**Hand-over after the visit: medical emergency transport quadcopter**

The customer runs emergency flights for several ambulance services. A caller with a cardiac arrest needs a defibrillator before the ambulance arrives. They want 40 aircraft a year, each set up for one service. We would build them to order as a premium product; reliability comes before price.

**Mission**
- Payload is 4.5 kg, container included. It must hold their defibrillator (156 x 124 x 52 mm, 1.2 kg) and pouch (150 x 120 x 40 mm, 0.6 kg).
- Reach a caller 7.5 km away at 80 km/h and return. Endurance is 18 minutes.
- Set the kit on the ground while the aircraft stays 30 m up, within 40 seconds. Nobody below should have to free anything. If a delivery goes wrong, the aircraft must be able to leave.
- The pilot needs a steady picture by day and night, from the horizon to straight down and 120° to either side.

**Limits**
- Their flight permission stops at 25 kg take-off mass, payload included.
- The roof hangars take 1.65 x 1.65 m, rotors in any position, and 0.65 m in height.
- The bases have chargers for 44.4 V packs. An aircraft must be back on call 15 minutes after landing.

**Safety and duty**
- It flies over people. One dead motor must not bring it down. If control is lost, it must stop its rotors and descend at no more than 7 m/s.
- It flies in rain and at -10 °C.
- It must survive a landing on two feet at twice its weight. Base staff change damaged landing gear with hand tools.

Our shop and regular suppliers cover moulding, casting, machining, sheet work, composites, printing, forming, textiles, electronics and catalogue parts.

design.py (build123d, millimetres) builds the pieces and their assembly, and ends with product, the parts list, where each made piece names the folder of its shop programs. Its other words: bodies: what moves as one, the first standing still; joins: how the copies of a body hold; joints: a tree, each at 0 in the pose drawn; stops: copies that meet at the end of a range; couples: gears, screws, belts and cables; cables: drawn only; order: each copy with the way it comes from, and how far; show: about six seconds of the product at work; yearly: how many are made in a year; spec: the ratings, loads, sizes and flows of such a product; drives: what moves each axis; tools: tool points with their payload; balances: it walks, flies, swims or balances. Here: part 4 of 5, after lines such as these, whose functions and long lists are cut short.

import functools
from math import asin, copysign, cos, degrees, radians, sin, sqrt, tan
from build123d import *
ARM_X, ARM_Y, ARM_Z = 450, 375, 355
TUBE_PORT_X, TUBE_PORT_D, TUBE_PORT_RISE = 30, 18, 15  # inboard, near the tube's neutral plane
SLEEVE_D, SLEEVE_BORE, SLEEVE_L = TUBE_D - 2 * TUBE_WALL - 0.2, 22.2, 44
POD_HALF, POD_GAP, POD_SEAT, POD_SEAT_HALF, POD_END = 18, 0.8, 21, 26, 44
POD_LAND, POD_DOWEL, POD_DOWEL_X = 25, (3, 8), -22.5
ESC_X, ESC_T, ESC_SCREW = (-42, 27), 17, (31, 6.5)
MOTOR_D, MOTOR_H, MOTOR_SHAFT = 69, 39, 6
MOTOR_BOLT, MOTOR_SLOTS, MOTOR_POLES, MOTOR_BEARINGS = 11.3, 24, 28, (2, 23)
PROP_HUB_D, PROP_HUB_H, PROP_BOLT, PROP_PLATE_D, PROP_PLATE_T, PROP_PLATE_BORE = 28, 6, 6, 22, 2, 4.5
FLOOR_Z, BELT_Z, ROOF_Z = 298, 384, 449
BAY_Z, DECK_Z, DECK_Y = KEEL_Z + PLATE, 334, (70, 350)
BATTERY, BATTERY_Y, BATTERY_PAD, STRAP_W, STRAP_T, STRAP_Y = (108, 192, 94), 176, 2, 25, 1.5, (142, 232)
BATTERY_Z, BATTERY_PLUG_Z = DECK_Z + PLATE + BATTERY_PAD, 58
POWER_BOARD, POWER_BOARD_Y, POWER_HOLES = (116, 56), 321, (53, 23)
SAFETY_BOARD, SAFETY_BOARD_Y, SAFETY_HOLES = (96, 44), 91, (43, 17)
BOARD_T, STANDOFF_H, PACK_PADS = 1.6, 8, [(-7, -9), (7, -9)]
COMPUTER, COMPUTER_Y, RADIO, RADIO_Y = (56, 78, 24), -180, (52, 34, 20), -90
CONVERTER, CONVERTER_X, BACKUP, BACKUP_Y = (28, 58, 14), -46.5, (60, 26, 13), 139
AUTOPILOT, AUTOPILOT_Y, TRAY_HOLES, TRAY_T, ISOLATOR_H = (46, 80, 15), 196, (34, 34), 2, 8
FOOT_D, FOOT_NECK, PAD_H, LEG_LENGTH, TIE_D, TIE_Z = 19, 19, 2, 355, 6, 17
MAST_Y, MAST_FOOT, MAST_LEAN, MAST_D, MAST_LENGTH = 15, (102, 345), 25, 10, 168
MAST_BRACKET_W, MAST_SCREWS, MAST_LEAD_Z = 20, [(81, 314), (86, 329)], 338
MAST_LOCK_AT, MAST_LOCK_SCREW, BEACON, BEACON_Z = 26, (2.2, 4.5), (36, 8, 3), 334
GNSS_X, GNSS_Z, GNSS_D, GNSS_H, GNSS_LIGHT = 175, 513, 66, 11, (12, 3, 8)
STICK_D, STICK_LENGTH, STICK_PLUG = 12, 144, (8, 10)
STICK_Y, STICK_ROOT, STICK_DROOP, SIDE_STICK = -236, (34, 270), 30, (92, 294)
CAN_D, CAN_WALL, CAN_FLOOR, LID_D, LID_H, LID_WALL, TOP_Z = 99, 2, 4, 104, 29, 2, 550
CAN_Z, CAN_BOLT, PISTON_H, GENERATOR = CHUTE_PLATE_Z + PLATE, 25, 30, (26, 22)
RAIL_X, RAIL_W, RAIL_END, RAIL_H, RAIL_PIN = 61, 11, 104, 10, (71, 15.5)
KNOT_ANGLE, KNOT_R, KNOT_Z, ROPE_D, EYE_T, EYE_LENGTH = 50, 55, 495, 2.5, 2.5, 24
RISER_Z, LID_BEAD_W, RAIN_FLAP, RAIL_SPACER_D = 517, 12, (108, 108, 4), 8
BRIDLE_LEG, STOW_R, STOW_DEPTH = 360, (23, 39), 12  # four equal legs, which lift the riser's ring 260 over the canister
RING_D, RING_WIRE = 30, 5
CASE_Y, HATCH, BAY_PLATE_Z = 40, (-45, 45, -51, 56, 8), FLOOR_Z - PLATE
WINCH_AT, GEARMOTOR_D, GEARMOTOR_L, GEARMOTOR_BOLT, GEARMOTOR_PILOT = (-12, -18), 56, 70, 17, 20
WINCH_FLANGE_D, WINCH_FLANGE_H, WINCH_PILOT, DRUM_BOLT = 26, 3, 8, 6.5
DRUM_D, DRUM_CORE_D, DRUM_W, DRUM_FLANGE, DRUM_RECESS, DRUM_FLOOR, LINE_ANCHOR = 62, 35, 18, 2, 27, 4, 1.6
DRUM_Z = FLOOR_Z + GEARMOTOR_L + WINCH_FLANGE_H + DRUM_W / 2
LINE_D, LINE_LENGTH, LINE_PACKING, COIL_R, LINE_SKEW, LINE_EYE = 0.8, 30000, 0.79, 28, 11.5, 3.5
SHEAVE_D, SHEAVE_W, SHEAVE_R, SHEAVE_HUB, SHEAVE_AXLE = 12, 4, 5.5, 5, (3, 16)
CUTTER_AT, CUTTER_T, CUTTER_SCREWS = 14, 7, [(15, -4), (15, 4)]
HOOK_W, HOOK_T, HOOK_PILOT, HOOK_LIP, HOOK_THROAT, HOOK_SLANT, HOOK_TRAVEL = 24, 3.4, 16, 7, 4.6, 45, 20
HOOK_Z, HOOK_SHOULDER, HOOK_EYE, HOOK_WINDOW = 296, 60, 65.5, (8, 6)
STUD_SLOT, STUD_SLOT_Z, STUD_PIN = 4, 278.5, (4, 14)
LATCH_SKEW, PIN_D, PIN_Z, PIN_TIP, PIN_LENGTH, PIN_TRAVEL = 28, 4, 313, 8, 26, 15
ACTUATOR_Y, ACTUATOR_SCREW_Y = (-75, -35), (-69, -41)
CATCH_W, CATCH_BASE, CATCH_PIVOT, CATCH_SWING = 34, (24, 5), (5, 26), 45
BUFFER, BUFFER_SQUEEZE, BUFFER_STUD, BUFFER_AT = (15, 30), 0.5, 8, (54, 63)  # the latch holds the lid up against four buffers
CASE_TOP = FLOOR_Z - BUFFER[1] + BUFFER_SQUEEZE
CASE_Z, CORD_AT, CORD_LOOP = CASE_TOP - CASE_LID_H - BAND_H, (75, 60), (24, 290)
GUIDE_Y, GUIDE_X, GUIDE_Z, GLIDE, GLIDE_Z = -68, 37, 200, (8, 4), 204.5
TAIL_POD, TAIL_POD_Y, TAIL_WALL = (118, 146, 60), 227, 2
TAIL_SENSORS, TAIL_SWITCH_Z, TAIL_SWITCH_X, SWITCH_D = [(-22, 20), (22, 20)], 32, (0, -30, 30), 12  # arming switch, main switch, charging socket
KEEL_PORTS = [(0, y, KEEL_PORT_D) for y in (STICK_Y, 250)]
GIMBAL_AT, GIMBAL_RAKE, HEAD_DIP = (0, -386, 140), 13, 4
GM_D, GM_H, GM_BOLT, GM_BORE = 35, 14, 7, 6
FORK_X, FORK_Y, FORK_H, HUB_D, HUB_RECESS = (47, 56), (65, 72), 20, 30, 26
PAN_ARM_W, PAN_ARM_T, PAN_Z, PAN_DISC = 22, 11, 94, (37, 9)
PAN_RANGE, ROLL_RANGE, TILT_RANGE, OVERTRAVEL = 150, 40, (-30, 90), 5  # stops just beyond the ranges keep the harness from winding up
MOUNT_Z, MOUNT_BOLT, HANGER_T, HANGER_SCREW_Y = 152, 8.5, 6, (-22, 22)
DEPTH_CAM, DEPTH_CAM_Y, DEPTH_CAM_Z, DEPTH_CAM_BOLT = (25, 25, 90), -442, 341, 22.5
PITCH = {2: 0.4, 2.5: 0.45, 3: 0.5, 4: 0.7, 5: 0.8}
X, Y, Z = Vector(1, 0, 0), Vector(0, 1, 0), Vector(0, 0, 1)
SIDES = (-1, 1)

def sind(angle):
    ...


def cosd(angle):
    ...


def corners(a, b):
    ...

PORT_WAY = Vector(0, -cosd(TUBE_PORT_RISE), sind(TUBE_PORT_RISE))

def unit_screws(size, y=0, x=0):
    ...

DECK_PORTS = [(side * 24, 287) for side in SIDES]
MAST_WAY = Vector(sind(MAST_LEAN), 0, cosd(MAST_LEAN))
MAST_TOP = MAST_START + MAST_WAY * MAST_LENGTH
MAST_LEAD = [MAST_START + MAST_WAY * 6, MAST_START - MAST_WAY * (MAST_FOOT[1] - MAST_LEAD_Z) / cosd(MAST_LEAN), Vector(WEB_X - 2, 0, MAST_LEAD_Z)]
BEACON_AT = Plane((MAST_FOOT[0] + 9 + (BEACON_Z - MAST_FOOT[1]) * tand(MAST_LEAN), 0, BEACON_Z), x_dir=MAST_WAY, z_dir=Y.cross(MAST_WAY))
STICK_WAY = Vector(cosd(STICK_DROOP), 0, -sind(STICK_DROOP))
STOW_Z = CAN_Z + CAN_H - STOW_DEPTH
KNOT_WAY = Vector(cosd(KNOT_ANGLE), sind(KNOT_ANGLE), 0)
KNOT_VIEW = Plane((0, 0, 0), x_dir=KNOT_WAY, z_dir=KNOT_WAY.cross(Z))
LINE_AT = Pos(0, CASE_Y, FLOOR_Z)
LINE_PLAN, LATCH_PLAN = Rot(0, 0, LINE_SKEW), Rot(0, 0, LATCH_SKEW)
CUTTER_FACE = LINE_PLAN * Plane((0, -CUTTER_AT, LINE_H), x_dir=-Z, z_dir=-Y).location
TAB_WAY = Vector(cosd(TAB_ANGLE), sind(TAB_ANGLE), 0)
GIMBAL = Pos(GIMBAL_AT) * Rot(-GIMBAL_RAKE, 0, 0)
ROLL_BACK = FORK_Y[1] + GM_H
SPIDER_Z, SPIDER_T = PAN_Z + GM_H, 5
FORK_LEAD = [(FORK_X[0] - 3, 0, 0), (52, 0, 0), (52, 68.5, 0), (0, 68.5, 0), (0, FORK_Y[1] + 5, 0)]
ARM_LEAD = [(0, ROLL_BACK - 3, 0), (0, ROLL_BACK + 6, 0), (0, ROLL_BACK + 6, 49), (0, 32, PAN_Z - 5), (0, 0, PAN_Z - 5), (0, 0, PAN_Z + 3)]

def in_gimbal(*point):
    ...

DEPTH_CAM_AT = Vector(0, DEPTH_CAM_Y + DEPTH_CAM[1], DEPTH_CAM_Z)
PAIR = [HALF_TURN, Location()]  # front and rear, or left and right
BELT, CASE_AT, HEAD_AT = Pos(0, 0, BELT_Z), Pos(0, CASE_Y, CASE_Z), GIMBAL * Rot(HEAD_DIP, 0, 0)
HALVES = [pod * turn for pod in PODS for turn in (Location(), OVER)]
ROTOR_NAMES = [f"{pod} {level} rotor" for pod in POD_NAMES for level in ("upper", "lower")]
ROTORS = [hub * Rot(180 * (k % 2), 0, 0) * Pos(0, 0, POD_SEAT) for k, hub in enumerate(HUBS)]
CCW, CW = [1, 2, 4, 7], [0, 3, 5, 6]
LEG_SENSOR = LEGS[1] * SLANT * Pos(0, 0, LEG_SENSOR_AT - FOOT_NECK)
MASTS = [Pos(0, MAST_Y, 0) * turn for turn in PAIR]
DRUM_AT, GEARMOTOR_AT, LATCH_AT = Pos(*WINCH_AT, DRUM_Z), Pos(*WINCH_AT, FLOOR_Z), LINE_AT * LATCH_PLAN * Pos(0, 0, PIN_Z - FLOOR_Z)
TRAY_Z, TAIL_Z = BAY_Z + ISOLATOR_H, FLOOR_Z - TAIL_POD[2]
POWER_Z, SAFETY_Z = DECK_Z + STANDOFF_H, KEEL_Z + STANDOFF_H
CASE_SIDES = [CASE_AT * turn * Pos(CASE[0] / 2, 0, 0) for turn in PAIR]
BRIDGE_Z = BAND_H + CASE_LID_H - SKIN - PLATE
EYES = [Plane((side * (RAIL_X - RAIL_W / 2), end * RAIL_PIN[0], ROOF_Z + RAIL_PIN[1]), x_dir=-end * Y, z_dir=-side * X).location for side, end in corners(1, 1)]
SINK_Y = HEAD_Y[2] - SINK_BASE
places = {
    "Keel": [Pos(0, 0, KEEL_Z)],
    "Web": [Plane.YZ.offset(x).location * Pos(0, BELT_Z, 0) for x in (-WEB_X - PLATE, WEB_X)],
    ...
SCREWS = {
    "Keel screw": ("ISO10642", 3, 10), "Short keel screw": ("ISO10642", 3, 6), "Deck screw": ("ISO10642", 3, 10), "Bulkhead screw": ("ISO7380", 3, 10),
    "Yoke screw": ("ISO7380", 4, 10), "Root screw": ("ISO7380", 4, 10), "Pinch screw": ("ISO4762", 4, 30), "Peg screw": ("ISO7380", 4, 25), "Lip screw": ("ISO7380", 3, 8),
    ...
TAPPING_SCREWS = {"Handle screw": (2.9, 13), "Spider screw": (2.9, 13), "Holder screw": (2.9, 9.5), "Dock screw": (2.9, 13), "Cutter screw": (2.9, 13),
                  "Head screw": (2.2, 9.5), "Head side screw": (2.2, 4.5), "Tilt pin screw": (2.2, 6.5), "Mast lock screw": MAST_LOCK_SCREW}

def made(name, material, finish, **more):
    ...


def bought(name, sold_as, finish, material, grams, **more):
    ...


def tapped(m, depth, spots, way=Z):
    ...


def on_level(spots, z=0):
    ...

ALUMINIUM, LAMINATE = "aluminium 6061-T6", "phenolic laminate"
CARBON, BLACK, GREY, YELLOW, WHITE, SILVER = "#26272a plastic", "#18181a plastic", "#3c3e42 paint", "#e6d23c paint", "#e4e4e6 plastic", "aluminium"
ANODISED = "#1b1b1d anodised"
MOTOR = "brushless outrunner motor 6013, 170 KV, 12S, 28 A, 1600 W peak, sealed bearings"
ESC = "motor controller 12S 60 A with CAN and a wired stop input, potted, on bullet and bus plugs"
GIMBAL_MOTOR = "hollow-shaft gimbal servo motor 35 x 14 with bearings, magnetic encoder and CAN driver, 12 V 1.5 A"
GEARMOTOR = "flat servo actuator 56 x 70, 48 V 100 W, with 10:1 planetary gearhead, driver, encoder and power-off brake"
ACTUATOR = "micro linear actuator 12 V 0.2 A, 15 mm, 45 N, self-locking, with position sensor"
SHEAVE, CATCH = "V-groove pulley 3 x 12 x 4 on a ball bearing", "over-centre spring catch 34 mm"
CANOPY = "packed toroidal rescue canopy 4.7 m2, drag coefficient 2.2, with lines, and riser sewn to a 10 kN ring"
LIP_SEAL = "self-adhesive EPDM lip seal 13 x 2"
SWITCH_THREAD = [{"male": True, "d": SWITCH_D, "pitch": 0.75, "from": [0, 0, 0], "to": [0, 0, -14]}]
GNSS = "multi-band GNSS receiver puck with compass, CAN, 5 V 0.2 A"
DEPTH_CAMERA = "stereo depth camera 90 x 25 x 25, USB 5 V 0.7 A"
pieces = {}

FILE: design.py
for entry in [
    made("Hull", "PC", YELLOW), made("Hood", "PC", YELLOW), made("Roof", "PC", YELLOW), made("Case tub", "ASA", WHITE), made("Case lid", "ASA", WHITE),
    *[made(name, LAMINATE, CARBON) for name in ("Keel", "Web", "Deck", "Parachute plate", "Autopilot tray", "Gimbal plate", "Case bridge")],
    *[made(name, ALUMINIUM, ANODISED) for name in ("Bulkhead", "Yoke", "Root clamp", "Root clamp mirrored", "Leg block", "Motor clamp", "Pod cap", "Bridle rail",
                                                   "Bay plate", "Hanger", "Prop plate", "Head heat sink")],
    *[made(name, ALUMINIUM, SILVER) for name in ("Tube sleeve", "Leg plug", "Battery stop", "Drum", "Case stud")], made("Hub cap", ALUMINIUM, ANODISED), made("Tilt pin", ALUMINIUM, ANODISED),
    made("Latch pin", "stainless steel 303", "stainless steel"), made("Line hook", "stainless steel 304", "stainless steel"),
    *[made(name, "ASA", BLACK) for name in ("Belt strip", "Canister", "Piston", "Case guide", "Tail pod", "Upper spider", "Lower spider")],
    made("Case band", "PETG", BLACK), made("Canister lid", "ASA", "#e6d23c plastic"), made("Case handle", "ASA", "#c8331e plastic"),
    *[made(name, "resin", "#18181a paint") for name in ("Foot", "Leg sensor holder", "Mast bracket", "Stick bracket", "Antenna cup", "Camera holder")],
    made("Dock", "resin", BLACK), made("Vent cowl", "resin", YELLOW),
    *[made(name, "resin", GREY) for name in ("Pan arm", "Fork")], *[made(name, "ABS", GREY) for name in ("Head front", "Head rear")],
    made("Foam pad", "foam", "dark grey foam"), made("Rain flap", "foam", "black foam"), made("Battery pad", "rubber EPDM", "black rubber"), made("Case skid", "rubber EPDM", "black rubber"),
    made("Pull tab", "fabric", "#e2603a fabric"),
    made("Power board", "FR4", "green"), made("Safety board", "FR4", "green"),
    bought("Cross tube", "carbon and epoxy tube 30 x 26 x 868, roll-wrapped and ground", CARBON, "carbon fibre", 235),
    bought("Leg", "carbon and epoxy tube 18 x 14 x 355, roll-wrapped and ground", CARBON, "carbon fibre", 55),
    bought("Mast", "carbon and epoxy tube 10 x 6 x 168", CARBON, "carbon fibre", 13), bought("Tie rod", "carbon and epoxy rod 6 x 328", CARBON, "carbon fibre", 14),
    bought("Flank seal", LIP_SEAL + ", 300 long", "black rubber", "rubber", 8), bought("Nose seal", LIP_SEAL + ", 124 long", "black rubber", "rubber", 4),
    bought("Seam seal", "self-adhesive closed-cell foam tape 14 x 3", "black foam", "foam", 2),
    bought("Motor base", MOTOR, SILVER, "aluminium", 51, threads=tapped(4, 7, on_level(corners(MOTOR_BOLT, MOTOR_BOLT)))),
    bought("Motor stator", MOTOR, "copper", "copper", 148), bought("Motor bearing", MOTOR, "steel", "steel", 4),
    bought("Motor magnet ring", MOTOR, "blackened steel", "steel", 67),
    bought("Motor bell", MOTOR, SILVER, "aluminium", 36, threads=tapped(3, 7, [(side * PROP_BOLT, 0, MOTOR_H) for side in SIDES], -Z)),
    bought("ESC base", ESC, BLACK, "PA6", 38), bought("ESC heat sink", ESC, "#d9dadc paint", "aluminium", 35),
    bought("Propeller CCW", "carbon propeller 22 x 6.6 inch, counter-clockwise", "#55565a plastic", "carbon fibre", 42),
    bought("Propeller CW", "carbon propeller 22 x 6.6 inch, clockwise", "#55565a plastic", "carbon fibre", 42),
    bought("GNSS antenna", GNSS, BLACK, "ABS", 40), bought("GNSS radome", GNSS, "#b4b4b6 plastic", "ABS", 8), bought("GNSS light", GNSS, "#cfe8cf plastic", "PC", 0.2),
    bought("Beacon", "blue LED warning light, 12 V 2 W", "#9db8e0 plastic", "PC", 2),
    bought("Stick antenna", "LTE dipole stick antenna with coaxial lead", BLACK, "ABS", 16),
    bought("Height sensor", "time-of-flight height sensor, 5 V 0.1 A", BLACK, "ABS", 10),
    bought("Gas generator", "parachute gas generator, igniter 6 ohm with its series resistor, sure to fire at 0.8 A", "steel", "steel", 45, threads=tapped(3, 7, [(side * 8, 0, 0) for side in SIDES])),
    bought("Canopy", CANOPY, "orange fabric", "fabric", 400), bought("Riser ring", CANOPY, "stainless steel", "stainless steel", 12),
    bought("Bridle eye", "swaged eye terminal 5.3 for 2.5 mm wire rope, 3.4 kN", "stainless steel", "stainless steel", 4),
    bought("Rail spacer", "stainless spacer 8 x 5.3 x 1.5", "stainless steel", "stainless steel", 0.3),
    bought("Buffer", "rubber buffer 15 x 30 with M4 x 8 stud", "black rubber", "rubber", 9, threads=[{"male": True, "d": 4, "pitch": PITCH[4], "from": [0, 0, 0], "to": [0, 0, -BUFFER_STUD]}]),
    bought("Tube grommet", "EPDM cable grommet for an 18 mm hole", "black rubber", "rubber", 1), bought("Keel grommet", "EPDM cable grommet for an 18 mm hole, short", "black rubber", "rubber", 0.7),
    bought("Winch gearmotor", GEARMOTOR, ANODISED, "aluminium", 520, threads=tapped(3, 7, on_level(corners(GEARMOTOR_BOLT, GEARMOTOR_BOLT)))),
    bought("Winch shaft", GEARMOTOR, "steel", "steel", 45, threads=tapped(3, 8, on_level(corners(DRUM_BOLT, DRUM_BOLT), GEARMOTOR_L + WINCH_FLANGE_H), -Z)),
    bought("Line coil", "braided polyethylene line 0.8 mm x 33 m, 800 N", "yellow fabric", "fabric", 14),
    bought("Sheave", SHEAVE, "steel", "steel", 2), bought("Sheave hub", SHEAVE, "steel", "steel", 0.5),
    bought("Line cutter", "hot-wire line cutter 12 V 1.5 A", BLACK, "ceramic", 8),
    bought("Latch actuator", ACTUATOR, BLACK, "PA6", 19, threads=tapped(3, 6, [(0, y - ACTUATOR_Y[0], FLOOR_Z - PIN_Z) for y in ACTUATOR_SCREW_Y])),
    bought("Latch rod", ACTUATOR, SILVER, "aluminium", 2, threads=tapped(3, 8, [(0, 0, 0)], -Z)),
    bought("Case catch", CATCH, BLACK, "PA6", 5), bought("Catch lever", CATCH, BLACK, "PA6", 9),
    bought("Case vent", "self-adhesive membrane vent 26 x 12", "#d9cfc4 plastic", "PET", 0.5),
    bought("Glide", "nylon glide 8 x 4 with M3 thread", BLACK, "PA6", 0.2, threads=tapped(3, GLIDE[1], [(0, 0, 0)])),
    bought("Defibrillator", "pocket defibrillator with pads", "#d8d8d0 plastic", "ABS", 1200, prop=True),
    bought("Medical kit", "emergency medical pouch", "red fabric", "fabric", 600, prop=True),
    bought("Battery", "lithium pack 12S 44.4 V 18 Ah 10 C of semi-solid cells, with switching BMS, 150 A fuse, thermistor and film heater with 35 C thermostat", "#2d3f66 plastic", "PVC", 2900),
    bought("Battery plug", "keyed anti-spark plug 150 A with signal pins", "yellow plastic", "PA6", 22),
    bought("Battery strap", "webbing strap 25 mm with cam buckle", "black fabric", "fabric", 20),
    bought("Mission computer", "vision computer in sealed case with finned cooler, 12 V 15 W", SILVER, "aluminium", 190, threads=tapped(3, 8, on_level(unit_screws(COMPUTER)))),
    bought("Radio", "dual LTE modem and backup radio, 12 V 5 W", SILVER, "aluminium", 65, threads=tapped(3, 8, on_level(unit_screws(RADIO)))),
    bought("Gimbal converter", "potted step-down converter, 18 to 75 V in, 12 V 8 A out", SILVER, "aluminium", 48, threads=tapped(3, 8, on_level(unit_screws(CONVERTER)))),
    bought("Backup pack", "lithium backup pack 3S 11.1 V 0.3 Ah 20 C with 12 V charger, protection and thermistor", "#2d3f66 plastic", "ABS", 38, threads=tapped(3, 8, on_level(unit_screws(BACKUP)))),
    bought("Autopilot", "flight controller with three IMUs and barometer, 12 V 3 W", "#303236 plastic", "ABS", 75, threads=tapped(3, 8, on_level(unit_screws(AUTOPILOT)))),
    bought("Isolator", "rubber bobbin mount 10 x 8, M3 both ends", "#2a8fb0 rubber", "rubber", 2, threads=tapped(3, 3.7, [(0, 0, 0)]) + tapped(3, 3.7, [(0, 0, ISOLATOR_H)], -Z)),
    bought("Landing camera", "global-shutter USB camera, 5 V 0.3 A", BLACK, "aluminium", 30),
    bought("Rangefinder", "laser rangefinder 50 m, 5 V 0.1 A", BLACK, "ABS", 20),
    bought("Arming switch", "sealed latching push switch M12, two changeover poles, 12 V 3 A", "red plastic", "PA6", 5, threads=SWITCH_THREAD),
    bought("Main switch", "sealed latching push switch M12, two poles, 60 V 0.5 A", BLACK, "PA6", 5, threads=SWITCH_THREAD),
    bought("Charging socket", "keyed power socket M12 with cap, 63 V 12 A", BLACK, "PA6", 8, threads=SWITCH_THREAD),
    bought("Switch nut", "panel nut M12 x 0.75", "steel", "brass", 2, threads=[{"male": False, "d": SWITCH_D, "pitch": 0.75, "from": [0, 0, 0], "to": [0, 0, 3]}]),
    bought("Damper", "hollow gimbal damping ball 18 mm", "black rubber", "silicone", 3), bought("Damper washer", "wide washer 3.2 x 12 x 1", "blackened steel", "steel", 0.8),
    bought("Gimbal stator", GIMBAL_MOTOR, GREY, "aluminium", 38, threads=tapped(2.5, 4.6, on_level(corners(GM_BOLT, GM_BOLT)))),
    bought("Gimbal rotor", GIMBAL_MOTOR, GREY, "aluminium", 24, threads=tapped(2.5, 4.6, on_level(corners(GM_BOLT, GM_BOLT), GM_H), -Z)),
    bought("Zoom camera", "zoom block camera, 12 V 3 W", "#8a5a48 plastic", "glass", 130), bought("Thermal camera", "thermal camera core, 5 V 1 W", "chrome", "glass", 35),
    bought("Wide camera", "wide-angle camera, 5 V 0.5 W", "chrome", "glass", 8), bought("Infrared lamp", "infrared lamp module, 5 V 0.5 W", "#505258 plastic", "glass", 4),
    bought("Laser ranger", "laser ranging module, 5 V 0.5 W", "#e8e8ea plastic", "glass", 18),
    bought("Gimbal controller", "three-axis gimbal controller with rate gyro and video link, 12 V, taped base", "green plastic", "FR4", 16),
    bought("Depth camera", DEPTH_CAMERA, SILVER, "aluminium", 62, threads=tapped(3, 5, [(0, 0, side * DEPTH_CAM_BOLT) for side in SIDES], -Y)),
    bought("Depth camera window", DEPTH_CAMERA, "#2c2d30 plastic", "glass", 8),
    *[{name: {"bought": f"{standard} M{m}x{length}", "finish": "blackened steel" if name == "Damper bolt" else "stainless steel"}} for name, (standard, m, length) in SCREWS.items()],
    *[{name: {"bought": f"TAPPING {d}x{length}", "finish": "blackened steel" if name == "Head side screw" else "stainless steel"}} for name, (d, length) in TAPPING_SCREWS.items()],
    *[{name: {"bought": "CLINCH M3"}} for name in ("Keel nut", "Mast nut", "Leg nut", "Canister nut", "Parachute plate nut")],
    *[{name: {"bought": "CLINCH M4"}} for name in ("Buffer nut", "Bay nut")],
    *[{name: {"bought": "ISO7089 M3", "finish": "stainless steel"}} for name in ("Lip washer", "Hood washer")],
    *[{name: {"bought": f"ISO2338 {d}x{length}"}} for name, (d, length) in (("Pod dowel", POD_DOWEL), ("Sheave axle", SHEAVE_AXLE), ("Stud pin", STUD_PIN))],
    {"Bridle nut": {"bought": "ISO7040 M5"}, "Damper nut": {"bought": "ISO10511 M3", "finish": "blackened steel"}},
    {"Standoff": {"bought": f"STANDOFF M3x{STANDOFF_H}"}, "Catch insert": {"bought": "INSERT M3x4"}, "Foot pad": {"bought": f"FOOT {FOOT_D - 1}x{PAD_H}"}},
    *[{f"Tilt bearing {ring}": {"bought": "BEARING 686"}} for ring in ("outer", "inner")],
]:
    pieces.update(entry)


def every(*names):
    return [f"{name}-{k + 1}" for name in names for k in range(len(places[name]))]


def some(name, picks):
    return [f"{name}-{k + 1}" for k in picks]


def joined(how, first, second):
    """Each copy of first with its share of the copies of second."""
    first, second = (every(n) if isinstance(n, str) else n for n in (first, second))
    return [[copy, second[k * len(second) // len(first)], how] for k, copy in enumerate(first)]


def propeller(k):
    return f"Propeller CCW-{CCW.index(k) + 1}" if k in CCW else f"Propeller CW-{CW.index(k) + 1}"


OPTICS = every("Zoom camera", "Thermal camera", "Wide camera", "Infrared lamp", "Laser ranger")
bodies = {
    "frame": ["Keel-1"],
    **{name: [f"Motor bell-{k + 1}", f"Motor magnet ring-{k + 1}", propeller(k), f"Prop plate-{k + 1}", *some("Prop screw", (2 * k, 2 * k + 1))] for k, name in enumerate(ROTOR_NAMES)},
    "pan arm": ["Pan arm-1", "Gimbal rotor-1", "Gimbal stator-2", *some("Gimbal screw", range(4, 12))],
    "fork": ["Fork-1", "Gimbal rotor-2", "Gimbal rotor-3", *every("Hub cap", "Tilt pin", "Tilt pin screw", "Tilt bearing inner"), *some("Gimbal screw", [*range(12, 16), *range(20, 24)])],
    "camera head": [*every("Head rear", "Head front", "Head screw", "Head side screw", "Head heat sink", "Gimbal controller", "Tilt bearing outer"), "Gimbal stator-3", *OPTICS, *some("Gimbal screw", range(16, 20))],
    "drum": every("Drum", "Winch shaft", "Line coil", "Drum screw"), "sheave": every("Sheave"),
    "latch pin": every("Latch pin", "Latch rod"), "hook": every("Line hook"),
    "payload case": [*every("Case stud", "Stud pin", "Case lid", "Case band", "Case bridge", "Stud screw", "Case handle", "Handle screw", "Case catch", "Catch insert",
                            "Catch screw", "Pull tab"), "Foam pad-2"],
    "left lever": ["Catch lever-1"], "right lever": ["Catch lever-2"],
    "tub": [*every("Case tub", "Case vent", "Case skid", "Defibrillator", "Medical kit"), "Foam pad-1"],
}

joins = [
    *joined("press", every("Keel nut", "Buffer nut", "Bay nut"), "Keel"), *joined("press", "Mast nut", "Web"), *joined("press", "Leg nut", "Web"),
    *joined("press", every("Canister nut", "Parachute plate nut"), "Parachute plate"), *joined("press", "Standoff", ["Deck-1", "Deck-2", "Keel-1"]),
    *joined("press", "Catch insert", "Case band"),  # knurled, and melted in
    *joined("press", "Battery plug", "Battery"),  # held by its sprung contacts, and pulled by hand
    *joined("press", "Pod dowel", "Motor clamp"), *joined("press", "Stud pin", "Case stud"),  # m6 in H7
    *joined("clamp", "Root clamp", "Cross tube"), *joined("clamp", "Root clamp mirrored", "Cross tube"),
    *joined("clamp", "Motor clamp", some("Cross tube", (0, 1, 0, 1))),
    *joined("glue", "Tube sleeve", "Cross tube"), *joined("glue", "Belt strip", "Hull"), *joined("glue", "Case skid", "Case tub"),
    *joined("glue", "Tube grommet", "Cross tube"), *joined("glue", "Keel grommet", "Keel"), *joined("glue", "Rain flap", "Roof"), *joined("glue", "Battery pad", "Deck"),
    *joined("glue", every("Flank seal", "Nose seal", "Vent cowl"), "Hull"), *joined("glue", "Seam seal", "Roof"), *joined("glue", "Case vent", "Case tub"),
    *joined("tie", "Battery strap", "Battery"), *joined("tie", "Battery strap", "Deck"),  # drawn tight by their cam buckles
    *joined("glue", "Leg plug", "Leg"), *joined("glue", "Foot", "Leg"), *joined("glue", "Foot pad", "Foot"), *joined("glue", "Foot", "Tie rod"),
    ["Leg sensor holder-1", "Leg-2", "glue"], *joined("glue", "Height sensor", "Leg sensor holder"),
    *joined("glue", "Mast", "Mast bracket"), *joined("glue", "Antenna cup", "Mast"), *joined("glue", "GNSS antenna", "Antenna cup"), *joined("glue", "Beacon", "Mast bracket"),
    *joined("glue", "Stick antenna", ["Stick bracket-1", "Stick bracket-1", *every("Mast bracket")]),
    *joined("snap", "Canister lid", "Canister"), *joined("linked", "Line coil", "Drum"),
    *joined("glue", "Sheave axle", "Dock"),
    *joined("glue", "Case lid", "Case band"), *joined("glue", "Case bridge", "Case lid"), *joined("glue", "Pull tab", "Case band"),
    *joined("glue", "Foam pad", ["Case tub-1", "Case bridge-1"]), ["Defibrillator-1", "Foam pad-1", "rests"], ["Medical kit-1", "Defibrillator-1", "rests"],
    *joined("glue", every("Landing camera", "Rangefinder"), "Tail pod"), *joined("glue", OPTICS, "Head front"),
    *joined("glue", "Head heat sink", "Head rear"), *joined("glue", "Gimbal controller", "Head heat sink"),
    *joined("glue", "Hub cap", "Fork"),  # on a bead of silicone, so that it can be prised off
    ["Tilt bearing outer-1", "Head rear-1", "glue"],
    *joined("snap", "Damper", "Lower spider"), *joined("snap", "Damper", "Upper spider"), *joined("press", "Damper bolt", "Damper"),
]

PAN_WAY, ROLL_WAY = Vector(0, sind(GIMBAL_RAKE), cosd(GIMBAL_RAKE)), Vector(0, cosd(GIMBAL_RAKE), -sind(GIMBAL_RAKE))
HEAD_PITCH = GIMBAL_RAKE - HEAD_DIP
HEAD_BACK = Vector(0, cosd(HEAD_PITCH), -sind(HEAD_PITCH))
LATCH_WAY, LINE_WAY, HOOK_WAY = -Plane(LATCH_PLAN).y_dir, -Plane(LINE_PLAN).y_dir, Vector(cosd(HOOK_SLANT), 0, sind(HOOK_SLANT))
# the coil shrinks from 28 to 18.7 as the line runs out: 204 turns give the 30 m. The ratio is that of the mean radius
EMPTY_R = sqrt(COIL_R ** 2 - LINE_LENGTH * LINE_D ** 2 / 4 / LINE_PACKING / (DRUM_W - 2 * DRUM_FLANGE))
LINE_PER_DEGREE = radians(COIL_R + EMPTY_R) / 2
LOWERED = {"latch": PIN_TRAVEL, "winch": 300}
joints = [
    *[{"name": name, "type": "hinge", "on": "frame", "moves": name, "at": ROTORS[k].position, "axis": Z if k in CCW else -Z} for k, name in enumerate(ROTOR_NAMES)],
    {"name": "pan", "type": "hinge", "on": "frame", "moves": "pan arm", "at": in_gimbal(0, 0, PAN_Z), "axis": PAN_WAY, "range": [-PAN_RANGE, PAN_RANGE]},
    {"name": "roll", "type": "hinge", "on": "pan arm", "moves": "fork", "at": in_gimbal(0, FORK_Y[1], 0), "axis": ROLL_WAY, "range": [-ROLL_RANGE, ROLL_RANGE]},
    {"name": "tilt", "type": "hinge", "on": "fork", "moves": "camera head", "at": GIMBAL_AT, "axis": X, "range": [HEAD_PITCH + end for end in TILT_RANGE]},
    # the winch lifts the hook off the pin before the pin is drawn
    {"name": "latch", "type": "slide", "on": "frame", "moves": "latch pin", "at": places["Latch pin"][0].position, "axis": LATCH_WAY, "range": [0, PIN_TRAVEL]},
    {"name": "winch", "type": "hinge", "on": "frame", "moves": "drum", "at": DRUM_AT.position, "axis": Z, "range": [0, int(LINE_LENGTH / LINE_PER_DEGREE)],
     "after": {"latch": PIN_TRAVEL}},
    {"name": "sheave", "type": "hinge", "on": "frame", "moves": "sheave", "at": places["Sheave"][0].position, "axis": -Plane(LINE_PLAN).x_dir},
    {"name": "line", "type": "cord", "on": "frame", "moves": "hook", "at": [0, CASE_Y, DRUM_Z - SHEAVE_R], "axis": -Z, "range": [0, LINE_LENGTH],
     "after": {"latch": PIN_TRAVEL}},
    # on the ground the hook slides off the case's pin, and is wound home empty
    {"name": "release", "type": "slide", "on": "hook", "moves": "payload case", "at": [0, CASE_Y, HOOK_Z], "axis": HOOK_WAY, "range": [0, HOOK_TRAVEL], "comes_out": True, "holds_by": "load",
     "after": LOWERED},
    *[{"name": f"{name} catch", "type": "hinge", "on": "payload case", "moves": f"{name} lever", "at": (CASE_SIDES[k] * Pos(CATCH_PIVOT[0], 0, CATCH_PIVOT[1])).position,
       "axis": -Y * SIDES[k], "range": [0, CATCH_SWING], "holds_by": [f"Case catch-{k + 1}", f"Catch lever-{k + 1}"]} for k, name in enumerate(("left", "right"))],
    {"name": "tub", "type": "slide", "on": "payload case", "moves": "tub", "at": CASE_AT.position, "axis": -Z, "range": [0, 70], "comes_out": True, "holds_by": ["Catch lever-1", "Case tub-1"],
     "after": {"left catch": CATCH_SWING, "right catch": CATCH_SWING}},
]

stops = [{"joint": name, "at": limit + end * OVERTRAVEL, "between": pair}
         for name, pair in (("pan", ["Pan arm-1", "Lower spider-1"]), ("roll", ["Fork-1", "Pan arm-1"]), ("tilt", ["Head rear-1", "Fork-1"]))
         for joint in joints if joint["name"] == name for end, limit in zip((-1, 1), joint["range"])]

drives = [
    *[{"joint": name, "by": [f"Motor stator-{k + 1}", f"Motor magnet ring-{k + 1}"], "rated": 1.5, "peak": 2, "speed": 39000} for k, name in enumerate(ROTOR_NAMES)],
    *[{"joint": name, "by": [f"Gimbal stator-{k + 1}", f"Gimbal rotor-{k + 1}"], "rated": 0.08, "peak": 0.2, "speed": 90} for k, name in enumerate(("pan", "roll", "tilt"))],
    {"joint": "winch", "by": ["Winch gearmotor-1", "Winch shaft-1"], "rated": 2, "peak": 4, "speed": 2570, "brake": True},
    {"joint": "latch", "by": ["Latch actuator-1", "Latch rod-1"], "rated": 30, "peak": 45, "speed": 15, "brake": True},  # its screw locks itself
]


# ---------------------------------------------------------------- order of assembly

def put(what, way=None, travel=60):
    step = {"put": every(what) if isinstance(what, str) else what}
    return {**step, "from": way, "travel": travel} if way is not None else step


def axis_of(place):
    return Plane(place).z_dir


def fit(name, picks=None, travel=45, sense=1):
    """Copies that go in along their own axes; those that point the same way share a step."""
    steps = {}
    for k in range(len(places[name])) if picks is None else picks:
        steps.setdefault(tuple(round(sense * v, 4) + 0 for v in axis_of(places[name][k])), []).append(f"{name}-{k + 1}")
    return [put(names, way, travel) for way, names in steps.items()]


def group(name, steps, way, travel):
    return [{"group": name, "steps": steps}, put(["@" + name], way, travel)]


def deck_steps(k):
    steps = [put(some("Deck", [k])), *fit("Standoff", range(4 * k, 4 * k + 4), sense=-1), put(some("Battery stop", (2 * k, 2 * k + 1)), Z), *fit("Stop screw", range(4 * k, 4 * k + 4))]
    return [{"group": f"deck {k + 1}", "steps": steps}, {"put": [f"@deck {k + 1}"], "path": [Z * 45, Y * (37 * SIDES[k]), Z * 100]}]


def tube_steps(k):
    """The root screws stay slack until the tube has lined its two clamps up."""
    return group(f"tube {k + 1}", [put(some("Cross tube", [k])), *fit("Tube sleeve", (2 * k, 2 * k + 1), SLEEVE_L + 5, -1)], X, 620)


def web_steps(k):
    way, clamps = X * SIDES[k], [["Root clamp-1", "Root clamp mirrored-2"], ["Root clamp-2", "Root clamp mirrored-1"]][k]
    return group(f"side {k + 1}", [
        put(some("Web", [k])), *fit("Mast nut", (2 * k, 2 * k + 1)), *fit("Leg nut", range(4 * k, 4 * k + 4)), put(clamps, way), *fit("Root screw", [6 * k + n for n in (0, 1, 3, 4)]),
        put(some("Leg block", (2 * k, 2 * k + 1)), way), *fit("Leg screw", range(4 * k, 4 * k + 4)),
        put(some("Hanger", [k]), -way), *fit("Hanger screw", (2 * k, 2 * k + 1))], way, 100)


def gear_steps(k):
    """The two legs of a side go in together, tied by their rod."""
    pair, up = (2 * k, 2 * k + 1), axis_of(places["Leg"][2 * k])
    steps = [put(some("Tie rod", [k])), *[put(some("Foot", [n]), Y * SIDES[n % 2], 30) for n in pair], put(some("Foot pad", pair), -Z, 10)]
    for n in pair:
        sensor = [put("Leg sensor holder", -up, 100), put("Height sensor", -up, 50)] if n == 1 else []
        steps += group(f"leg {n + 1}", [put(some("Leg", [n])), put(some("Leg plug", [n]), up, 30), *sensor], up, 30)
    return [*group(f"gear {k + 1}", steps, -up, 90), *fit("Draw screw", pair, 30)]


def half_steps(k):
    out, flank = axis_of(HALVES[k]), Plane(HALVES[k]).y_dir
    motor = [f"Motor {part}-{k + 1}" for part in ("base", "stator", "magnet ring", "bell")] + some("Motor bearing", (2 * k, 2 * k + 1))
    return group(ROTOR_NAMES[k], [put(some("Motor clamp", [k])), *fit("Pod dowel", [k], 12), put(motor, out), *fit("Motor screw", range(4 * k, 4 * k + 4))], out, 60)


def esc_steps(k):
    return [put([f"ESC base-{k + 1}", f"ESC heat sink-{k + 1}"], Plane(HALVES[k]).y_dir, 30)]


def mast_steps(k):
    way, lean = X * SIDES[k], axis_of(places["Mast"][k])
    return [put(some("Mast bracket", [k]), way), *fit("Lower mast screw", [k]), *fit("Upper mast screw", [k]),
            *group(f"mast {k + 1}", [put(some("Mast", [k])), put(some("Antenna cup", [k]), lean, 30), put([f"GNSS {part}-{k + 1}" for part in ("antenna", "radome", "light")], Z, 20)], lean, 70),
            *fit("Mast lock screw", (2 * k, 2 * k + 1), 8), *fit("Beacon", [k], 10)]


def gimbal_motor(k, way):
    return put([f"Gimbal stator-{k + 1}", f"Gimbal rotor-{k + 1}"], way, 30)


def gimbal_screws(face):
    return fit("Gimbal screw", range(4 * face, 4 * face + 4), 12)


head_steps = [
    put("Head rear"), *fit("Head side screw", travel=10), gimbal_motor(2, X), *gimbal_screws(4), put(every("Tilt bearing outer", "Tilt bearing inner"), -X, 15),
    put("Head heat sink", HEAD_BACK, 15), put("Gimbal controller", -HEAD_BACK, 80),
    put("Head front", -HEAD_BACK), *fit("Head screw", travel=85), put(OPTICS, -HEAD_BACK, 90)]
gimbal_steps = [
    put("Pan arm"), gimbal_motor(0, PAN_WAY), *gimbal_screws(1), gimbal_motor(1, -ROLL_WAY), *gimbal_screws(2), put("Fork", -ROLL_WAY, 30), *gimbal_screws(3),
    *group("head", head_steps, -ROLL_WAY, 90), *gimbal_screws(5), put("Hub cap", X, 10), put("Tilt pin", -X, 25), *fit("Tilt pin screw", travel=10),
    put("Lower spider", PAN_WAY, 30), *gimbal_screws(0), *fit("Damper", travel=30), put("Upper spider", PAN_WAY, 30),
    *fit("Damper washer", range(4), 10), *fit("Damper bolt", travel=40), *fit("Damper washer", range(4, 8), 12), *fit("Damper nut", travel=9),
    put("Gimbal plate", PAN_WAY, 20), *fit("Spider screw"),
    *group("depth camera", [put("Camera holder"), put(every("Depth camera", "Depth camera window"), -Y, 40), *fit("Depth camera screw")], -ROLL_WAY, 60), *fit("Holder screw", travel=12)]
dock_steps = [put("Dock"), put(every("Sheave", "Sheave hub"), Z, 20), *fit("Sheave axle", travel=20), *fit("Line cutter", travel=10), *fit("Cutter screw")]
winch_steps = [
    put("Bay plate"), *group("dock", dock_steps, Z, 40), *fit("Dock screw"),
    *group("latch", [put(every("Latch actuator", "Latch rod")), put("Latch pin", -LATCH_WAY, 20)], LATCH_WAY, 30), *fit("Latch screw"),
    put(every("Winch gearmotor", "Winch shaft"), Z, 100), *fit("Gearmotor screw"), put("Drum", Z, 20), *fit("Drum screw"), {"put": ["Line coil-1"], "in_place": "wound"}]
case_steps = [
    put("Case lid"), put("Case bridge", -Z), *group("stud", [put("Case stud"), *fit("Stud pin", travel=20)], Z, 20), *fit("Stud screw"), put(["Foam pad-2"], -Z),
    put("Case band", -Z), *fit("Catch insert", travel=10), put(["Case handle-1"], -X), put(["Case handle-2"], X), *fit("Handle screw", travel=20), put("Pull tab", TAB_WAY, 10),
    *group("lower case", [put("Case tub"), put("Case skid", -Z, 10), *fit("Case vent", travel=10), put(["Foam pad-1"], Z), put("Defibrillator", Z), put("Medical kit", Z)], -Z, 90),
    *[put([f"Case catch-{k + 1}", f"Catch lever-{k + 1}"], X * SIDES[k], 20) for k in (0, 1)], *fit("Catch screw"),
    {"put": ["Line hook-1"], "path": [-HOOK_WAY * HOOK_TRAVEL, -X * 20]}]
hull_steps = [put("Hull"), *[step for k, way in enumerate((X, -X)) for step in (
    put(some("Belt strip", [k]), way, 30), put(some("Flank seal", (2 * k, 2 * k + 1)), way, 30), put(some("Vent cowl", [k]), -way, 20), put(some("Nose seal", [k]), -Y * SIDES[k], 15))]]
tower_steps = [put("Parachute plate"), *fit("Canister nut"), *fit("Parachute plate nut"), put(["Yoke-1"], -Y, 30), put(["Yoke-2"], Y, 30), *fit("Parachute plate screw", travel=30)]
tail_steps = [put("Tail pod"), put(every("Landing camera", "Rangefinder"), Z, 70), put(every("Arming switch", "Main switch", "Charging socket"), Y, 30), put("Switch nut", -Y, 18)]

# The decks go in after the rest of the frame, and come out before it: every lead is plugged in while the lower bay is open.
order = [
    put("Keel"), *fit("Keel nut"), *fit("Buffer nut"), *fit("Bay nut"), *fit("Keel grommet"), *fit("Standoff", range(8, 12), sense=-1), put("Bulkhead", Z),
    put(every("Mission computer", "Radio", "Gimbal converter", "Backup pack", "Isolator"), Z), *fit("Keel screw"), *fit("Short keel screw"), put("Safety board", Z), *fit("Board screw", range(8, 12)),
    *group("autopilot", [put("Autopilot tray"), put("Autopilot", Z), *fit("Autopilot screw")], Z, 50), *fit("Tray screw"),
    *web_steps(0), *web_steps(1), *fit("Bulkhead screw"), *fit("Long leg screw"), *group("tower", tower_steps, Z, 170), *fit("Yoke screw"), *fit("Yoke foot screw"),
    *group("hull", hull_steps, -Z, 170), *tube_steps(0), *tube_steps(1), *fit("Peg screw"), *fit("Pinch screw"), *fit("Root screw", range(2, 12, 3)),
    *fit("Lip washer", travel=10), *fit("Lip screw"), *fit("Tube grommet", travel=8), *fit("Buffer", travel=15),
    *gear_steps(0), *gear_steps(1), *mast_steps(0), *mast_steps(1),
    put("Stick bracket", -Z), *group("guide", [put("Case guide"), *fit("Glide screw"), *fit("Glide", travel=10)], -Z, 60),
    *group("tail pod", tail_steps, -Z, 40), *fit("Belly screw", travel=70), *fit("Stick antenna", travel=20),
    *group("winch", winch_steps, -Z, 100), *fit("Bay screw"),
    *group("roof", [put("Roof"), put(every("Rain flap", "Seam seal"), -Z, 80)], Z, 90), put("Rail spacer", Z, 10), put("Bridle rail", Z), *fit("Rail screw"),
    *fit("Bridle screw", travel=22), *fit("Bridle eye", travel=10), *fit("Bridle nut", travel=10),
    *group("canister", [put("Canister"), put("Gas generator", Z, 160), *fit("Generator screw")], Z, 80), *fit("Canister screw", travel=160),
    put("Piston", Z, 160), put(every("Canopy", "Riser ring"), Z, 130), put("Canister lid", Z, 40),
    *[step for k in range(8) for step in half_steps(k)], *fit("Clamp screw"), *[step for k in range(8) for step in esc_steps(k)], *fit("ESC screw"),
    *fit("Pod cap", travel=10), *fit("Cap screw"),
    *group("gimbal", gimbal_steps, -ROLL_WAY, 120), *fit("Gimbal plate screw", travel=14),
    *deck_steps(0), *deck_steps(1), *fit("Deck screw"), put("Battery pad", Z), put("Power board", Z), *fit("Board screw", range(8)),
    put("Battery", Z, 140), {"put": every("Battery strap"), "in_place": "threaded"}, put(["Battery plug-1"], -Y, 20), put(["Battery plug-2"], Y, 20),
    *[{"put": [f"Hood-{k + 1}"], "turn": {"at": [0, SIDES[k] * RAIL_END, ROOF_Z], "axis": X * SIDES[k], "angle": 2}, "path": [Y * (45 * SIDES[k]), Z * 80]} for k in (0, 1)],
    *fit("Hood washer", travel=10), *fit("Hood screw"),
    {"group": "case", "steps": case_steps}, {**put(["@case"], -Z, 100), "aside": {name: LATCH_WAY * PIN_TRAVEL for name in bodies["latch pin"]}},
    put([propeller(k) for k in range(0, 8, 2)], Z, 20), put([propeller(k) for k in range(1, 8, 2)], -Z, 20), *fit("Prop plate", travel=10), *fit("Prop screw"),
]


# ---------------------------------------------------------------- wiring

BEND = 3.2  # radius over diameter


def lead(d, finish, points, place=Location(), body="frame"):
    """A cable along a path of straights, with each corner rounded to three diameters or more."""
    points = [(place * Pos(Vector(p))).position for p in points]
    ways = [(b - a).normalized() for a, b in zip(points, points[1:])]
    through = [(points[0], ways[0])]
    for corner, before, after in zip(points[1:], ways, ways[1:]):
        reach = BEND * d * tan(radians(before.get_angle(after)) / 2)
        through += [(corner - before * reach, before), (corner + after * reach, after)]
    through.append((points[-1], ways[-1]))
    through = [step for k, step in enumerate(through) if k == 0 or (step[0] - through[k - 1][0]).length > 0.5]
    return {"d": d, "finish": finish, "through": [[body, [round(v, 2) for v in p], [round(v, 3) for v in way]] for p, way in through]}


def run_of(d, points):
    """The length of such a cable."""
    legs = [b - a for a, b in zip(points, points[1:])]
    turns = [radians(a.get_angle(b)) for a, b in zip(legs, legs[1:])]
    return sum(leg.length for leg in legs) - BEND * d * sum(2 * tan(turn / 2) - turn for turn in turns)


def spliced(*leads):
    return {**leads[0], "through": [point for part in leads for point in part["through"]]}


# Rails
#   44.4 V, 45 A hover and 145 A peak from each pack, behind its own 150 A fuse: 8 AWG leads and anti-spark plug to its power board. A tie of the same wire,
#     on screw terminals, lets either pack feed all eight motors. The main switch wakes both packs' BMS; the charging socket feeds them through a 10 A fuse.
#   44.4 V, 11 A hover and 36 A peak behind a 50 A fuse to each of the eight 60 A controllers: 12 AWG through the cross tubes, fed in from the board's end,
#     small bullet plugs first; CAN and the stop line beside it; three orange phases to the motor.
#   44.4 V, 3 A behind a 5 A fuse on each board: the rear one's for the winch's servo driver (motor, encoder, brake), the front one's for the gimbal converter.
#   12 V, 8 A from the gimbal converter, 5 A at most drawn: the three gimbal motors, each with its own driver and encoder, the controller and the head's cameras.
#     Their harness has six cores: supply, return, a CAN pair and a video pair to the mission computer.
#   12 V, 4 A from the front board's converter, 2.5 A at most drawn: mission computer with its USB cameras (1.7 A), and autopilot with all that it feeds (0.8 A).
#   12 V, 4 A from the rear board's converter, 2.7 A at most drawn: radio (0.4 A), the autopilot's second input, and latch actuator or line cutter (1.5 A), each behind its own fuse.
#   12 V from both converters and 11.1 V from the backup pack, joined by diodes: the safety board's logic, the stop line and the igniter (1.5 A or more; it needs 0.8).
#   5 V, 2 A from the computer's USB ports: depth and landing cameras. From the autopilot, 5 V, 1 A: GNSS pucks, rangefinder, height sensor; 12 V, 0.4 A: beacons.
# Stop circuit: the stop line runs from the safety board, by a lead of its own to each power board, to every controller, and stops it while it is live. So no fuse,
#   converter or lead that fails can stop the motors in flight. The arming switch holds it live at "safe", and only at "armed" feeds the igniter and joins the backup pack.
#   The safety board makes it live, and then fires, when its own gyro, accelerometer and barometer show a tumble or a fall. The winch's brake holds without power.
# Thin black cables are multicore, and carry supply, return and data. Those to the bay plate have plugs, and a loop that lets it down.
# The harness is sleeved, and tied to the bulkheads and the decks' slots; sleeves, ties, loops, the small plugs and the boards' varnish are left out
RED, DARK, ORANGE = "red rubber", "black rubber", "#e8603c rubber"
BOARD_TOP, SAFETY_TOP = POWER_Z + BOARD_T, SAFETY_Z + BOARD_T
# Connectors on the boards, in their own coordinates
TIE_PADS, TIE_TERMINAL_H = [(-7, -21), (7, -21)], 6
ESC_PLUGS, ESC_PLUG_PITCH, CAN_PLUG_Y = [(side * x, 13) for side in SIDES for x in (22, 40)], 7.2, 22.5
POWER_PLUGS = {"12 V": (-22, -19), "safety": (-38, -18.4), "aux": (-47, -10), "CAN": (21, -19), "charge": (38, -19)}
SAFETY_PLUGS = {"rear": (-31, 17.5), "backup": (-17, 16.5), "CAN": (-5, 16.5), "arming": (10, 16.5),
                "front": (-31, -16.5), "winch": (-18, -16.5), "igniter": (-5, -16), "cutter": (9, -16.5), "latch": (25, -16.5)}


def on_power_board(spot, z=BOARD_TOP):
    return spot[0], POWER_BOARD_Y + spot[1], z


def on_safety_board(name, z=SAFETY_TOP):
    return SAFETY_PLUGS[name][0], SAFETY_BOARD_Y + SAFETY_PLUGS[name][1], z


def two_cores(points):
    """Side by side, and spread toward their terminals."""
    spread = [X * 2.2, *[Vector(0.8, 0.5, 0.5)] * (len(points) - 2), X * 2.2]
    return [lead(1.4, finish, [Vector(p) + step * side for p, step in zip(points, spread)]) for side, finish in zip(SIDES, (RED, DARK))]


def turned_round(points):
    return [(-x, -y, z) for x, y, z in points]


def down_the_port(spot, x, z):
    """From a power board through the deck's port into the lower bay."""
    return [on_power_board(spot), on_power_board(spot, 366), (x, DECK_PORTS[0][1], 366), (x, DECK_PORTS[0][1], z)]


def pod_leads(end, side):
    """Supply and CAN from a power board, through the tube's port and out of the pod's windows to both controllers."""
    leads = []
    for flank, (x, y) in zip((1, -1), [p for p in ESC_PLUGS if p[0] * side > 0]):
        runs = [(4, RED, (x - ESC_PLUG_PITCH / 2, y), 2.1, -2.1), (4, DARK, (x + ESC_PLUG_PITCH / 2, y), 2.1, 2.1), (2, DARK, (x, CAN_PLUG_Y), 5.3, 0)]
        for d, finish, pad, lane, dz in runs:
            start, out = Vector(on_power_board(pad)), side * (ARM_X + 16)
            bend = Vector(side * (TUBE_PORT_X - flank * lane), ARM_Y + flank * lane, ARM_Z + dz)
            crest = bend + PORT_WAY * ((start.Y - bend.Y) / PORT_WAY.Y) + X * ((start.X - bend.X) / 2)
            leads.append(lead(d, finish, [start, crest, bend, (out, bend.Y, bend.Z), (out, ARM_Y + flank * POD_HALF, bend.Z)], end))
    return leads


def phase_leads(half):
    """From the controller on the half's screw side, round the collar to its motor."""
    y, z = -POD_HALF - 11, POD_SEAT + 6
    return [lead(4, ORANGE, [(ESC_X[0], y, -7 * k), (-68 - 4 * k, y, -7 * k), (-70 - 4 * k, -12 + 5 * k, z), (-MOTOR_D / 2 + 0.3, -4 + 4.2 * k, z)], half) for k in (-1, 0, 1)]


def mast_leads(k):
    """From the antenna and from the beacon, through the bracket and the web to the autopilot."""
    side, end = SIDES[k], AUTOPILOT_Y - AUTOPILOT[1] / 2
    antenna = [Vector(GNSS_X - 2, 0, GNSS_Z), MAST_TOP + MAST_WAY * 6, MAST_LEAD[1], Vector(55, 0, MAST_LEAD_Z)]
    beacon = [BEACON_AT.origin + MAST_WAY * ((MAST_LEAD_Z - BEACON_Z) / cosd(MAST_LEAN)), MAST_LEAD[1], Vector(55, 0, MAST_LEAD_Z + 1.5)]
    inside = [(side * 46, 45, 330), (side * 45, 100, 326), (side * 37, 112, 317.5), (side * 37, 128, 317.5), (side * 13, 142, 319), (side * 13, end, 319)]
    return [lead(d, DARK, [*[(MASTS[k] * Pos(p)).position for p in outside], *[Vector(p) + Z * rise for p in inside]]) for d, outside, rise in ((2, antenna, 0), (1.6, beacon, 2))]


def past_the_winch(x, z):
    """From the front bay to the rear one, on the left, clear of the drum's way out."""
    return [(x, -250, z), (x, -75, z), (x - 20, WINCH_AT[1], z), (x, 66, z)]


def wake_lead(k):
    """From the main switch to a pack's signal pins."""
    x, z, plug = -33.5, 323, BATTERY_Y + BATTERY[1] / 2 + 7
    start = [(TAIL_SWITCH_X[1], TAIL_BACK, TAIL_LEVEL), (TAIL_SWITCH_X[1], TAIL_BACK - 14, TAIL_LEVEL), (-5, TAIL_PORT + 2 * k, 282), (-5, TAIL_PORT + 2 * k, 314)]
    way = [] if k else [(x, 238, z), *past_the_winch(x, z)[::-1]]
    rise = [(-11, DECK_PORTS[0][1], 314 if k else z), (-11, DECK_PORTS[0][1], 370), (-11, plug, 380), (-11, plug, BATTERY_Z + BATTERY_PLUG_Z - 7)]
    return lead(2, DARK, [*start, *way, *[(x, y * SIDES[k], z) for x, y, z in rise]])

def bridle_leg(k):
    """From its eye round the canister, up through the block and the slot, and with the rest of its length in a coil to the riser's ring."""
    side, (inner, outer), level = SIDES[k // 2], STOW_R, STOW_Z + ROPE_D * (k + 0.5)
    on_knot = lambda r, z, aside=ROPE_D / 2: KNOT_WAY * r + KNOT_VIEW.z_dir * (side * aside) + Z * z
    row = ROPE_D * (k % 2 - 0.5)
    points = [(EYES[k] * Pos(EYE_LENGTH, 0, EYE_T + 0.3)).position, *map(Vector, BRIDLE_WAYS[k]), on_knot(KNOT_R + row, KNOT_Z - 2, 14), on_knot(KNOT_R + row, KNOT_Z),
              on_knot(KNOT_R + row, RISER_Z + row), on_knot(outer - 1 + row, RISER_Z + row), on_knot(outer - 1 + row, level)]

    def coiled(sweep):
        count = round(sweep / 30)
        coil = [(outer + (inner - outer) * n / count, KNOT_ANGLE + side * sweep * n / count) for n in range(1, count + 1)]
        end = coil[-1][1] + side * 30
        return [*points, *[Vector(r * cosd(a), r * sind(a), level) for r, a in coil], Vector(RING_D / 2 * cosd(end), RING_D / 2 * sind(end), STOW_Z + RING_WIRE / 2)]

    return lead(ROPE_D, "#d0d0d0 fabric", min(map(coiled, range(30, 720, 3)), key=lambda way: abs(EYE_LENGTH + run_of(ROPE_D, way) - BRIDLE_LEG)))


def stick_lead(k):
    side, radio = SIDES[k % 2], RADIO_Y - RADIO[1] / 2
    root = Vector(side * STICK_ROOT[0], STICK_Y, STICK_ROOT[1])
    inward = Vector(-side * STICK_WAY.X, 0, -STICK_WAY.Z)
    start = [root + inward * STICK_PLUG[1], root + inward * 36] if k < 2 else [
        (side * (SIDE_STICK[0] - STICK_PLUG[1]), MAST_Y, SIDE_STICK[1]), (side * 66, MAST_Y, SIDE_STICK[1]), (side * 64, -90, 291), (side * 44, -206, 280), (side * 2, -216, 287), (side * 2, STICK_Y + 3, 287)]
    x, y, _ = start[-1]
    z = 309 + 3 * (k // 2)
    return lead(1.6, DARK, [*start, (x, y, z), (side * 31, -226, z), (side * 31, -134, z), (side * 6, -126, z), (side * 6, radio, z + 2)])


COMPUTER_ENDS, AUTOPILOT_ENDS = ([y + end * size[1] / 2 for end in SIDES] for size, y in ((COMPUTER, COMPUTER_Y), (AUTOPILOT, AUTOPILOT_Y)))
CONVERTER_END = COMPUTER_Y - CONVERTER[1] / 2
IN_BORE, HEAD_BOARD_Y, TILT_BASE = GM_BORE / 2 - 1.2, SINK_Y - 6, FORK_X[0] - GM_H
GIMBAL_FEED = [(0, COMPUTER_ENDS[0], 316), (0, STICK_Y - 4, 316), (0, STICK_Y - 4, 287), (0, -262, 287), (14, -300, 272), (8, -335, 305), in_gimbal(0, 0, MOUNT_Z + 14), in_gimbal(IN_BORE, 0, SPIDER_Z - 4)]
TAIL_PORT, TAIL_BACK, TAIL_LEVEL = KEEL_PORTS[1][1], TAIL_POD_Y + TAIL_POD[1] / 2 - 19, TAIL_Z + TAIL_SWITCH_Z
TAIL_TOPS = [(x, TAIL_POD_Y + y, TAIL_Z + TAIL_WALL + 24) for x, y in TAIL_SENSORS]
# from each eye, round the canister, to the block
BRIDLE_WAYS = [[(-53, -34, 465), (-56, 8, 475), (-36, 43, 487), (4, 58, 493)], [(-53, 33, 465), (-30, 47, 470), (-4, 59, 482)], [(53, -34, 465), (56, 8, 478)], [(53, 32, 465), (56, 18, 482)]]
CORD_END = [(CORD_AT[0], -CORD_AT[1], z) for z in (CASE_Z + BRIDGE_Z, CASE_TOP + 4)]
CARRYING_LOOP = [*CORD_END, (CORD_LOOP[0], 0, CORD_LOOP[1]), *[(x, -y, z) for x, y, z in CORD_END[::-1]]]
SHEAVE_TOP, CUTTER_SIDE = Vector(0, CASE_Y, DRUM_Z) + LINE_WAY * SHEAVE_R, (LINE_AT * CUTTER_FACE * Pos(8, 8, CUTTER_T / 2)).position

cables = [
    *[lead(6, finish, [(x, BATTERY_Y + BATTERY[1] / 2 + 10, BATTERY_Z + BATTERY_PLUG_Z), on_power_board((x, y), BATTERY_Z + BATTERY_PLUG_Z), on_power_board((x, y))], end)
      for end in PAIR for finish, (x, y) in zip((RED, DARK), PACK_PADS)],
    *[cable for end in PAIR for side in SIDES for cable in pod_leads(end, side)],
    *[cable for half in HALVES for cable in phase_leads(half)],
    # tie between the power boards
    *[lead(5, finish, [on_power_board(pad, BOARD_TOP + TIE_TERMINAL_H), *down_the_port(pad, x, z)[1:], (36, 250, z), (36, -250, z),
                       *turned_round([*down_the_port(pad, x - 68, z)[:0:-1], on_power_board(pad, BOARD_TOP + TIE_TERMINAL_H)])])
      for finish, pad, x, z in zip((RED, DARK), TIE_PADS, (31, 37), (326, 321))],
    # main switch and charging socket
    *[wake_lead(k) for k in (0, 1)],
    lead(3.4, DARK, [*down_the_port(POWER_PLUGS["charge"], 22, 314), (4, TAIL_PORT + 3, 314), (4, TAIL_PORT + 3, 282), (TAIL_SWITCH_X[2], TAIL_BACK - 14, TAIL_LEVEL), (TAIL_SWITCH_X[2], TAIL_BACK, TAIL_LEVEL)]),
    # CAN, from the autopilot to both power boards
    lead(2.4, DARK, [*down_the_port(POWER_PLUGS["CAN"], 16, 322), (9, 256, 322), (9, AUTOPILOT_ENDS[1], 322)]),
    lead(2.4, DARK, [*turned_round(down_the_port(POWER_PLUGS["CAN"], 25, 326)), (-20, -258, 326), (31, -238, 326), (31, 116, 326), (4, 140, 322), (4, AUTOPILOT_ENDS[0], 322)]),
    # stop line and 12 V, between the safety board and both power boards; the backup pack
    lead(2.4, DARK, [*down_the_port(POWER_PLUGS["safety"], -26, 322), (-30, 250, 322), on_safety_board("rear", 322), on_safety_board("rear")]),
    lead(2.4, DARK, [*turned_round(down_the_port(POWER_PLUGS["safety"], 31, 326)), *past_the_winch(-31, 326), on_safety_board("front", 326), on_safety_board("front")]),
    lead(2, DARK, [on_safety_board("backup"), on_safety_board("backup", 324), (-17, BACKUP_Y, 324), (-17, BACKUP_Y, BAY_Z + BACKUP[2])]),
    # the gimbal converter, and its branch of the gimbal's harness
    lead(3, DARK, [*turned_round(down_the_port(POWER_PLUGS["aux"], 36, 313)), (-36, -250, 313), (CONVERTER_X, -225, 310.5), (CONVERTER_X, CONVERTER_END, 310.5)]),
    lead(2.4, DARK, [(CONVERTER_X + 9, CONVERTER_END, 310.5), (CONVERTER_X + 9, -228, 310.5), *[Vector(p) - X * 2.4 for p in GIMBAL_FEED[1:-1]], in_gimbal(0, IN_BORE, SPIDER_Z - 4)]),
    # 12 V
    lead(2.4, DARK, [*turned_round(down_the_port(POWER_PLUGS["12 V"], -16, 316)), (9, -250, 316), (9, COMPUTER_ENDS[0], 316)]),
    lead(2.4, DARK, [*turned_round(down_the_port(POWER_PLUGS["12 V"], -26, 323.5)), (31, -238, 323.5), (31, 116, 323.5), (8, 140, 322), (8, AUTOPILOT_ENDS[0], 322)]),
    lead(2.4, DARK, [*down_the_port(POWER_PLUGS["12 V"], -16, 322), (-9, 256, 322), (-9, AUTOPILOT_ENDS[1], 322)]),
    lead(2.4, DARK, [*down_the_port(POWER_PLUGS["12 V"], -21, 319), (-29, 250, 319), (-29, 66, 319), (-49, WINCH_AT[1], 319), (-29, -60, 314), (-9, -60, 314), (-9, RADIO_Y + RADIO[1] / 2, 314)]),
    # computer to radio and to autopilot, and autopilot to safety board
    lead(2.4, DARK, [(0, COMPUTER_ENDS[1], 314), (0, RADIO_Y - RADIO[1] / 2, 314)]),
    lead(2.4, DARK, [(9, COMPUTER_ENDS[1], 316), (9, -130, 316), (31, -112, 321), (31, 116, 321), (0, 138, 318), (0, AUTOPILOT_ENDS[0], 318)]),
    lead(2, DARK, [(-4, AUTOPILOT_ENDS[0], 322), (-4, 136, 322), on_safety_board("CAN", 322), on_safety_board("CAN")]),
    # winch, latch, cutter and igniter
    lead(3, DARK, [*down_the_port(POWER_PLUGS["aux"], -36, 326), (-36.5, 250, 326), (-36.5, 104, 326), (-40, 60, 320), (-26, 24, 314), (GEARMOTOR_AT * Rot(0, 0, 20) * Pos(0, GEARMOTOR_D / 2, 16)).position]),
    lead(2, DARK, [on_safety_board("winch"), on_safety_board("winch", 324), (-22, 56, 324), (-22, 30, 324), (WINCH_AT[0], 20, 324), (WINCH_AT[0], WINCH_AT[1] + GEARMOTOR_D / 2, 324)]),
    lead(3, DARK, [on_safety_board("latch"), on_safety_board("latch", 319), (29, 46, 315), *[(LATCH_AT * Pos(x, -50, -5)).position for x in (21, 7)]]),
    *two_cores([on_safety_board("cutter"), on_safety_board("cutter", 326), (20, 56, 334), CUTTER_SIDE + X * 12, CUTTER_SIDE]),
    *two_cores([on_safety_board("igniter"), on_safety_board("igniter", 325), (38, 60, 338), (46, 40, 374), (22, 14, 389), (0, 0, 394), (0, 0, CAN_Z + CAN_FLOOR)]),
    # tail pod
    lead(3, DARK, [(0, TAIL_BACK, TAIL_LEVEL), (0, TAIL_PORT + 4, TAIL_LEVEL), (0, TAIL_PORT + 4, 318), (27, 240, 318), (27, 132, 319), on_safety_board("arming", 319), on_safety_board("arming")]),
    lead(2, DARK, [TAIL_TOPS[0], (*TAIL_TOPS[0][:2], 280), (-3, TAIL_PORT, 288), (-3, TAIL_PORT, 317), (-27, 242, 317), (-27, 130, 326), (24, 96, 329), (24, -70, 327), (-9, -126, 326), (-9, -132, 318), (-9, COMPUTER_ENDS[1], 316)]),
    lead(2, DARK, [TAIL_TOPS[1], (*TAIL_TOPS[1][:2], 280), (2, TAIL_PORT - 3, 288), (2, TAIL_PORT - 3, 320), (2, AUTOPILOT_ENDS[1], 320)]),
    lead(2, DARK, [*[(LEG_SENSOR * Pos(p)).position for p in ((21, 0, 0), (21, 0, 36), (0, -11, 70), (0, -11, 236))], (-88, 166, 279), (-80, 140, 279), (-34, 142, 294), (-34, 170, 294), (-3, TAIL_PORT - 22, 292), (-3, TAIL_PORT - 3, 292), (-3, TAIL_PORT - 3, 322), (-3, AUTOPILOT_ENDS[1], 322)]),
    *[cable for k in (0, 1) for cable in mast_leads(k)], *[stick_lead(k) for k in range(4)],
    # depth camera and gimbal
    lead(3, DARK, [DEPTH_CAM_AT + Vector(-DEPTH_CAM[0] / 2, -6, -8), (-44, -424, 333), (-44, -428, 286), (-42, -398, 290), (-36, -372, 316), (34, -372, 316), (42, -348, 300), (52, -318, 258), (30, -280, 258), (3, -262, 286), (3, STICK_Y, 286), (3, STICK_Y, 320), (3, COMPUTER_ENDS[0], 320)]),
    # the gimbal's harness goes from motor to motor through their hollow shafts, and on to the controller in the head
    lead(2.4, DARK, GIMBAL_FEED),
    spliced(lead(2.4, DARK, [(-IN_BORE, 0, SPIDER_Z - 2), (-IN_BORE / 2, 0, SPIDER_Z - 6)], GIMBAL), lead(2.4, DARK, [*ARM_LEAD[:0:-1], (IN_BORE, ROLL_BACK - 5, 0)], GIMBAL, "pan arm")),
    spliced(lead(2.4, DARK, [(-IN_BORE, ROLL_BACK - 2, 0), (-IN_BORE / 2, ROLL_BACK - 6, 0)], GIMBAL, "pan arm"), lead(2.4, DARK, FORK_LEAD[::-1], GIMBAL, "fork"),
            lead(2.4, DARK, [(TILT_BASE + 7, IN_BORE / 2, 0), (TILT_BASE + 3, IN_BORE, 0)], HEAD_AT, "camera head")),
    lead(2.4, DARK, [(TILT_BASE + 3, -IN_BORE, 0), (10, 0, 0), (10, HEAD_BOARD_Y, 0)], HEAD_AT, "camera head"),
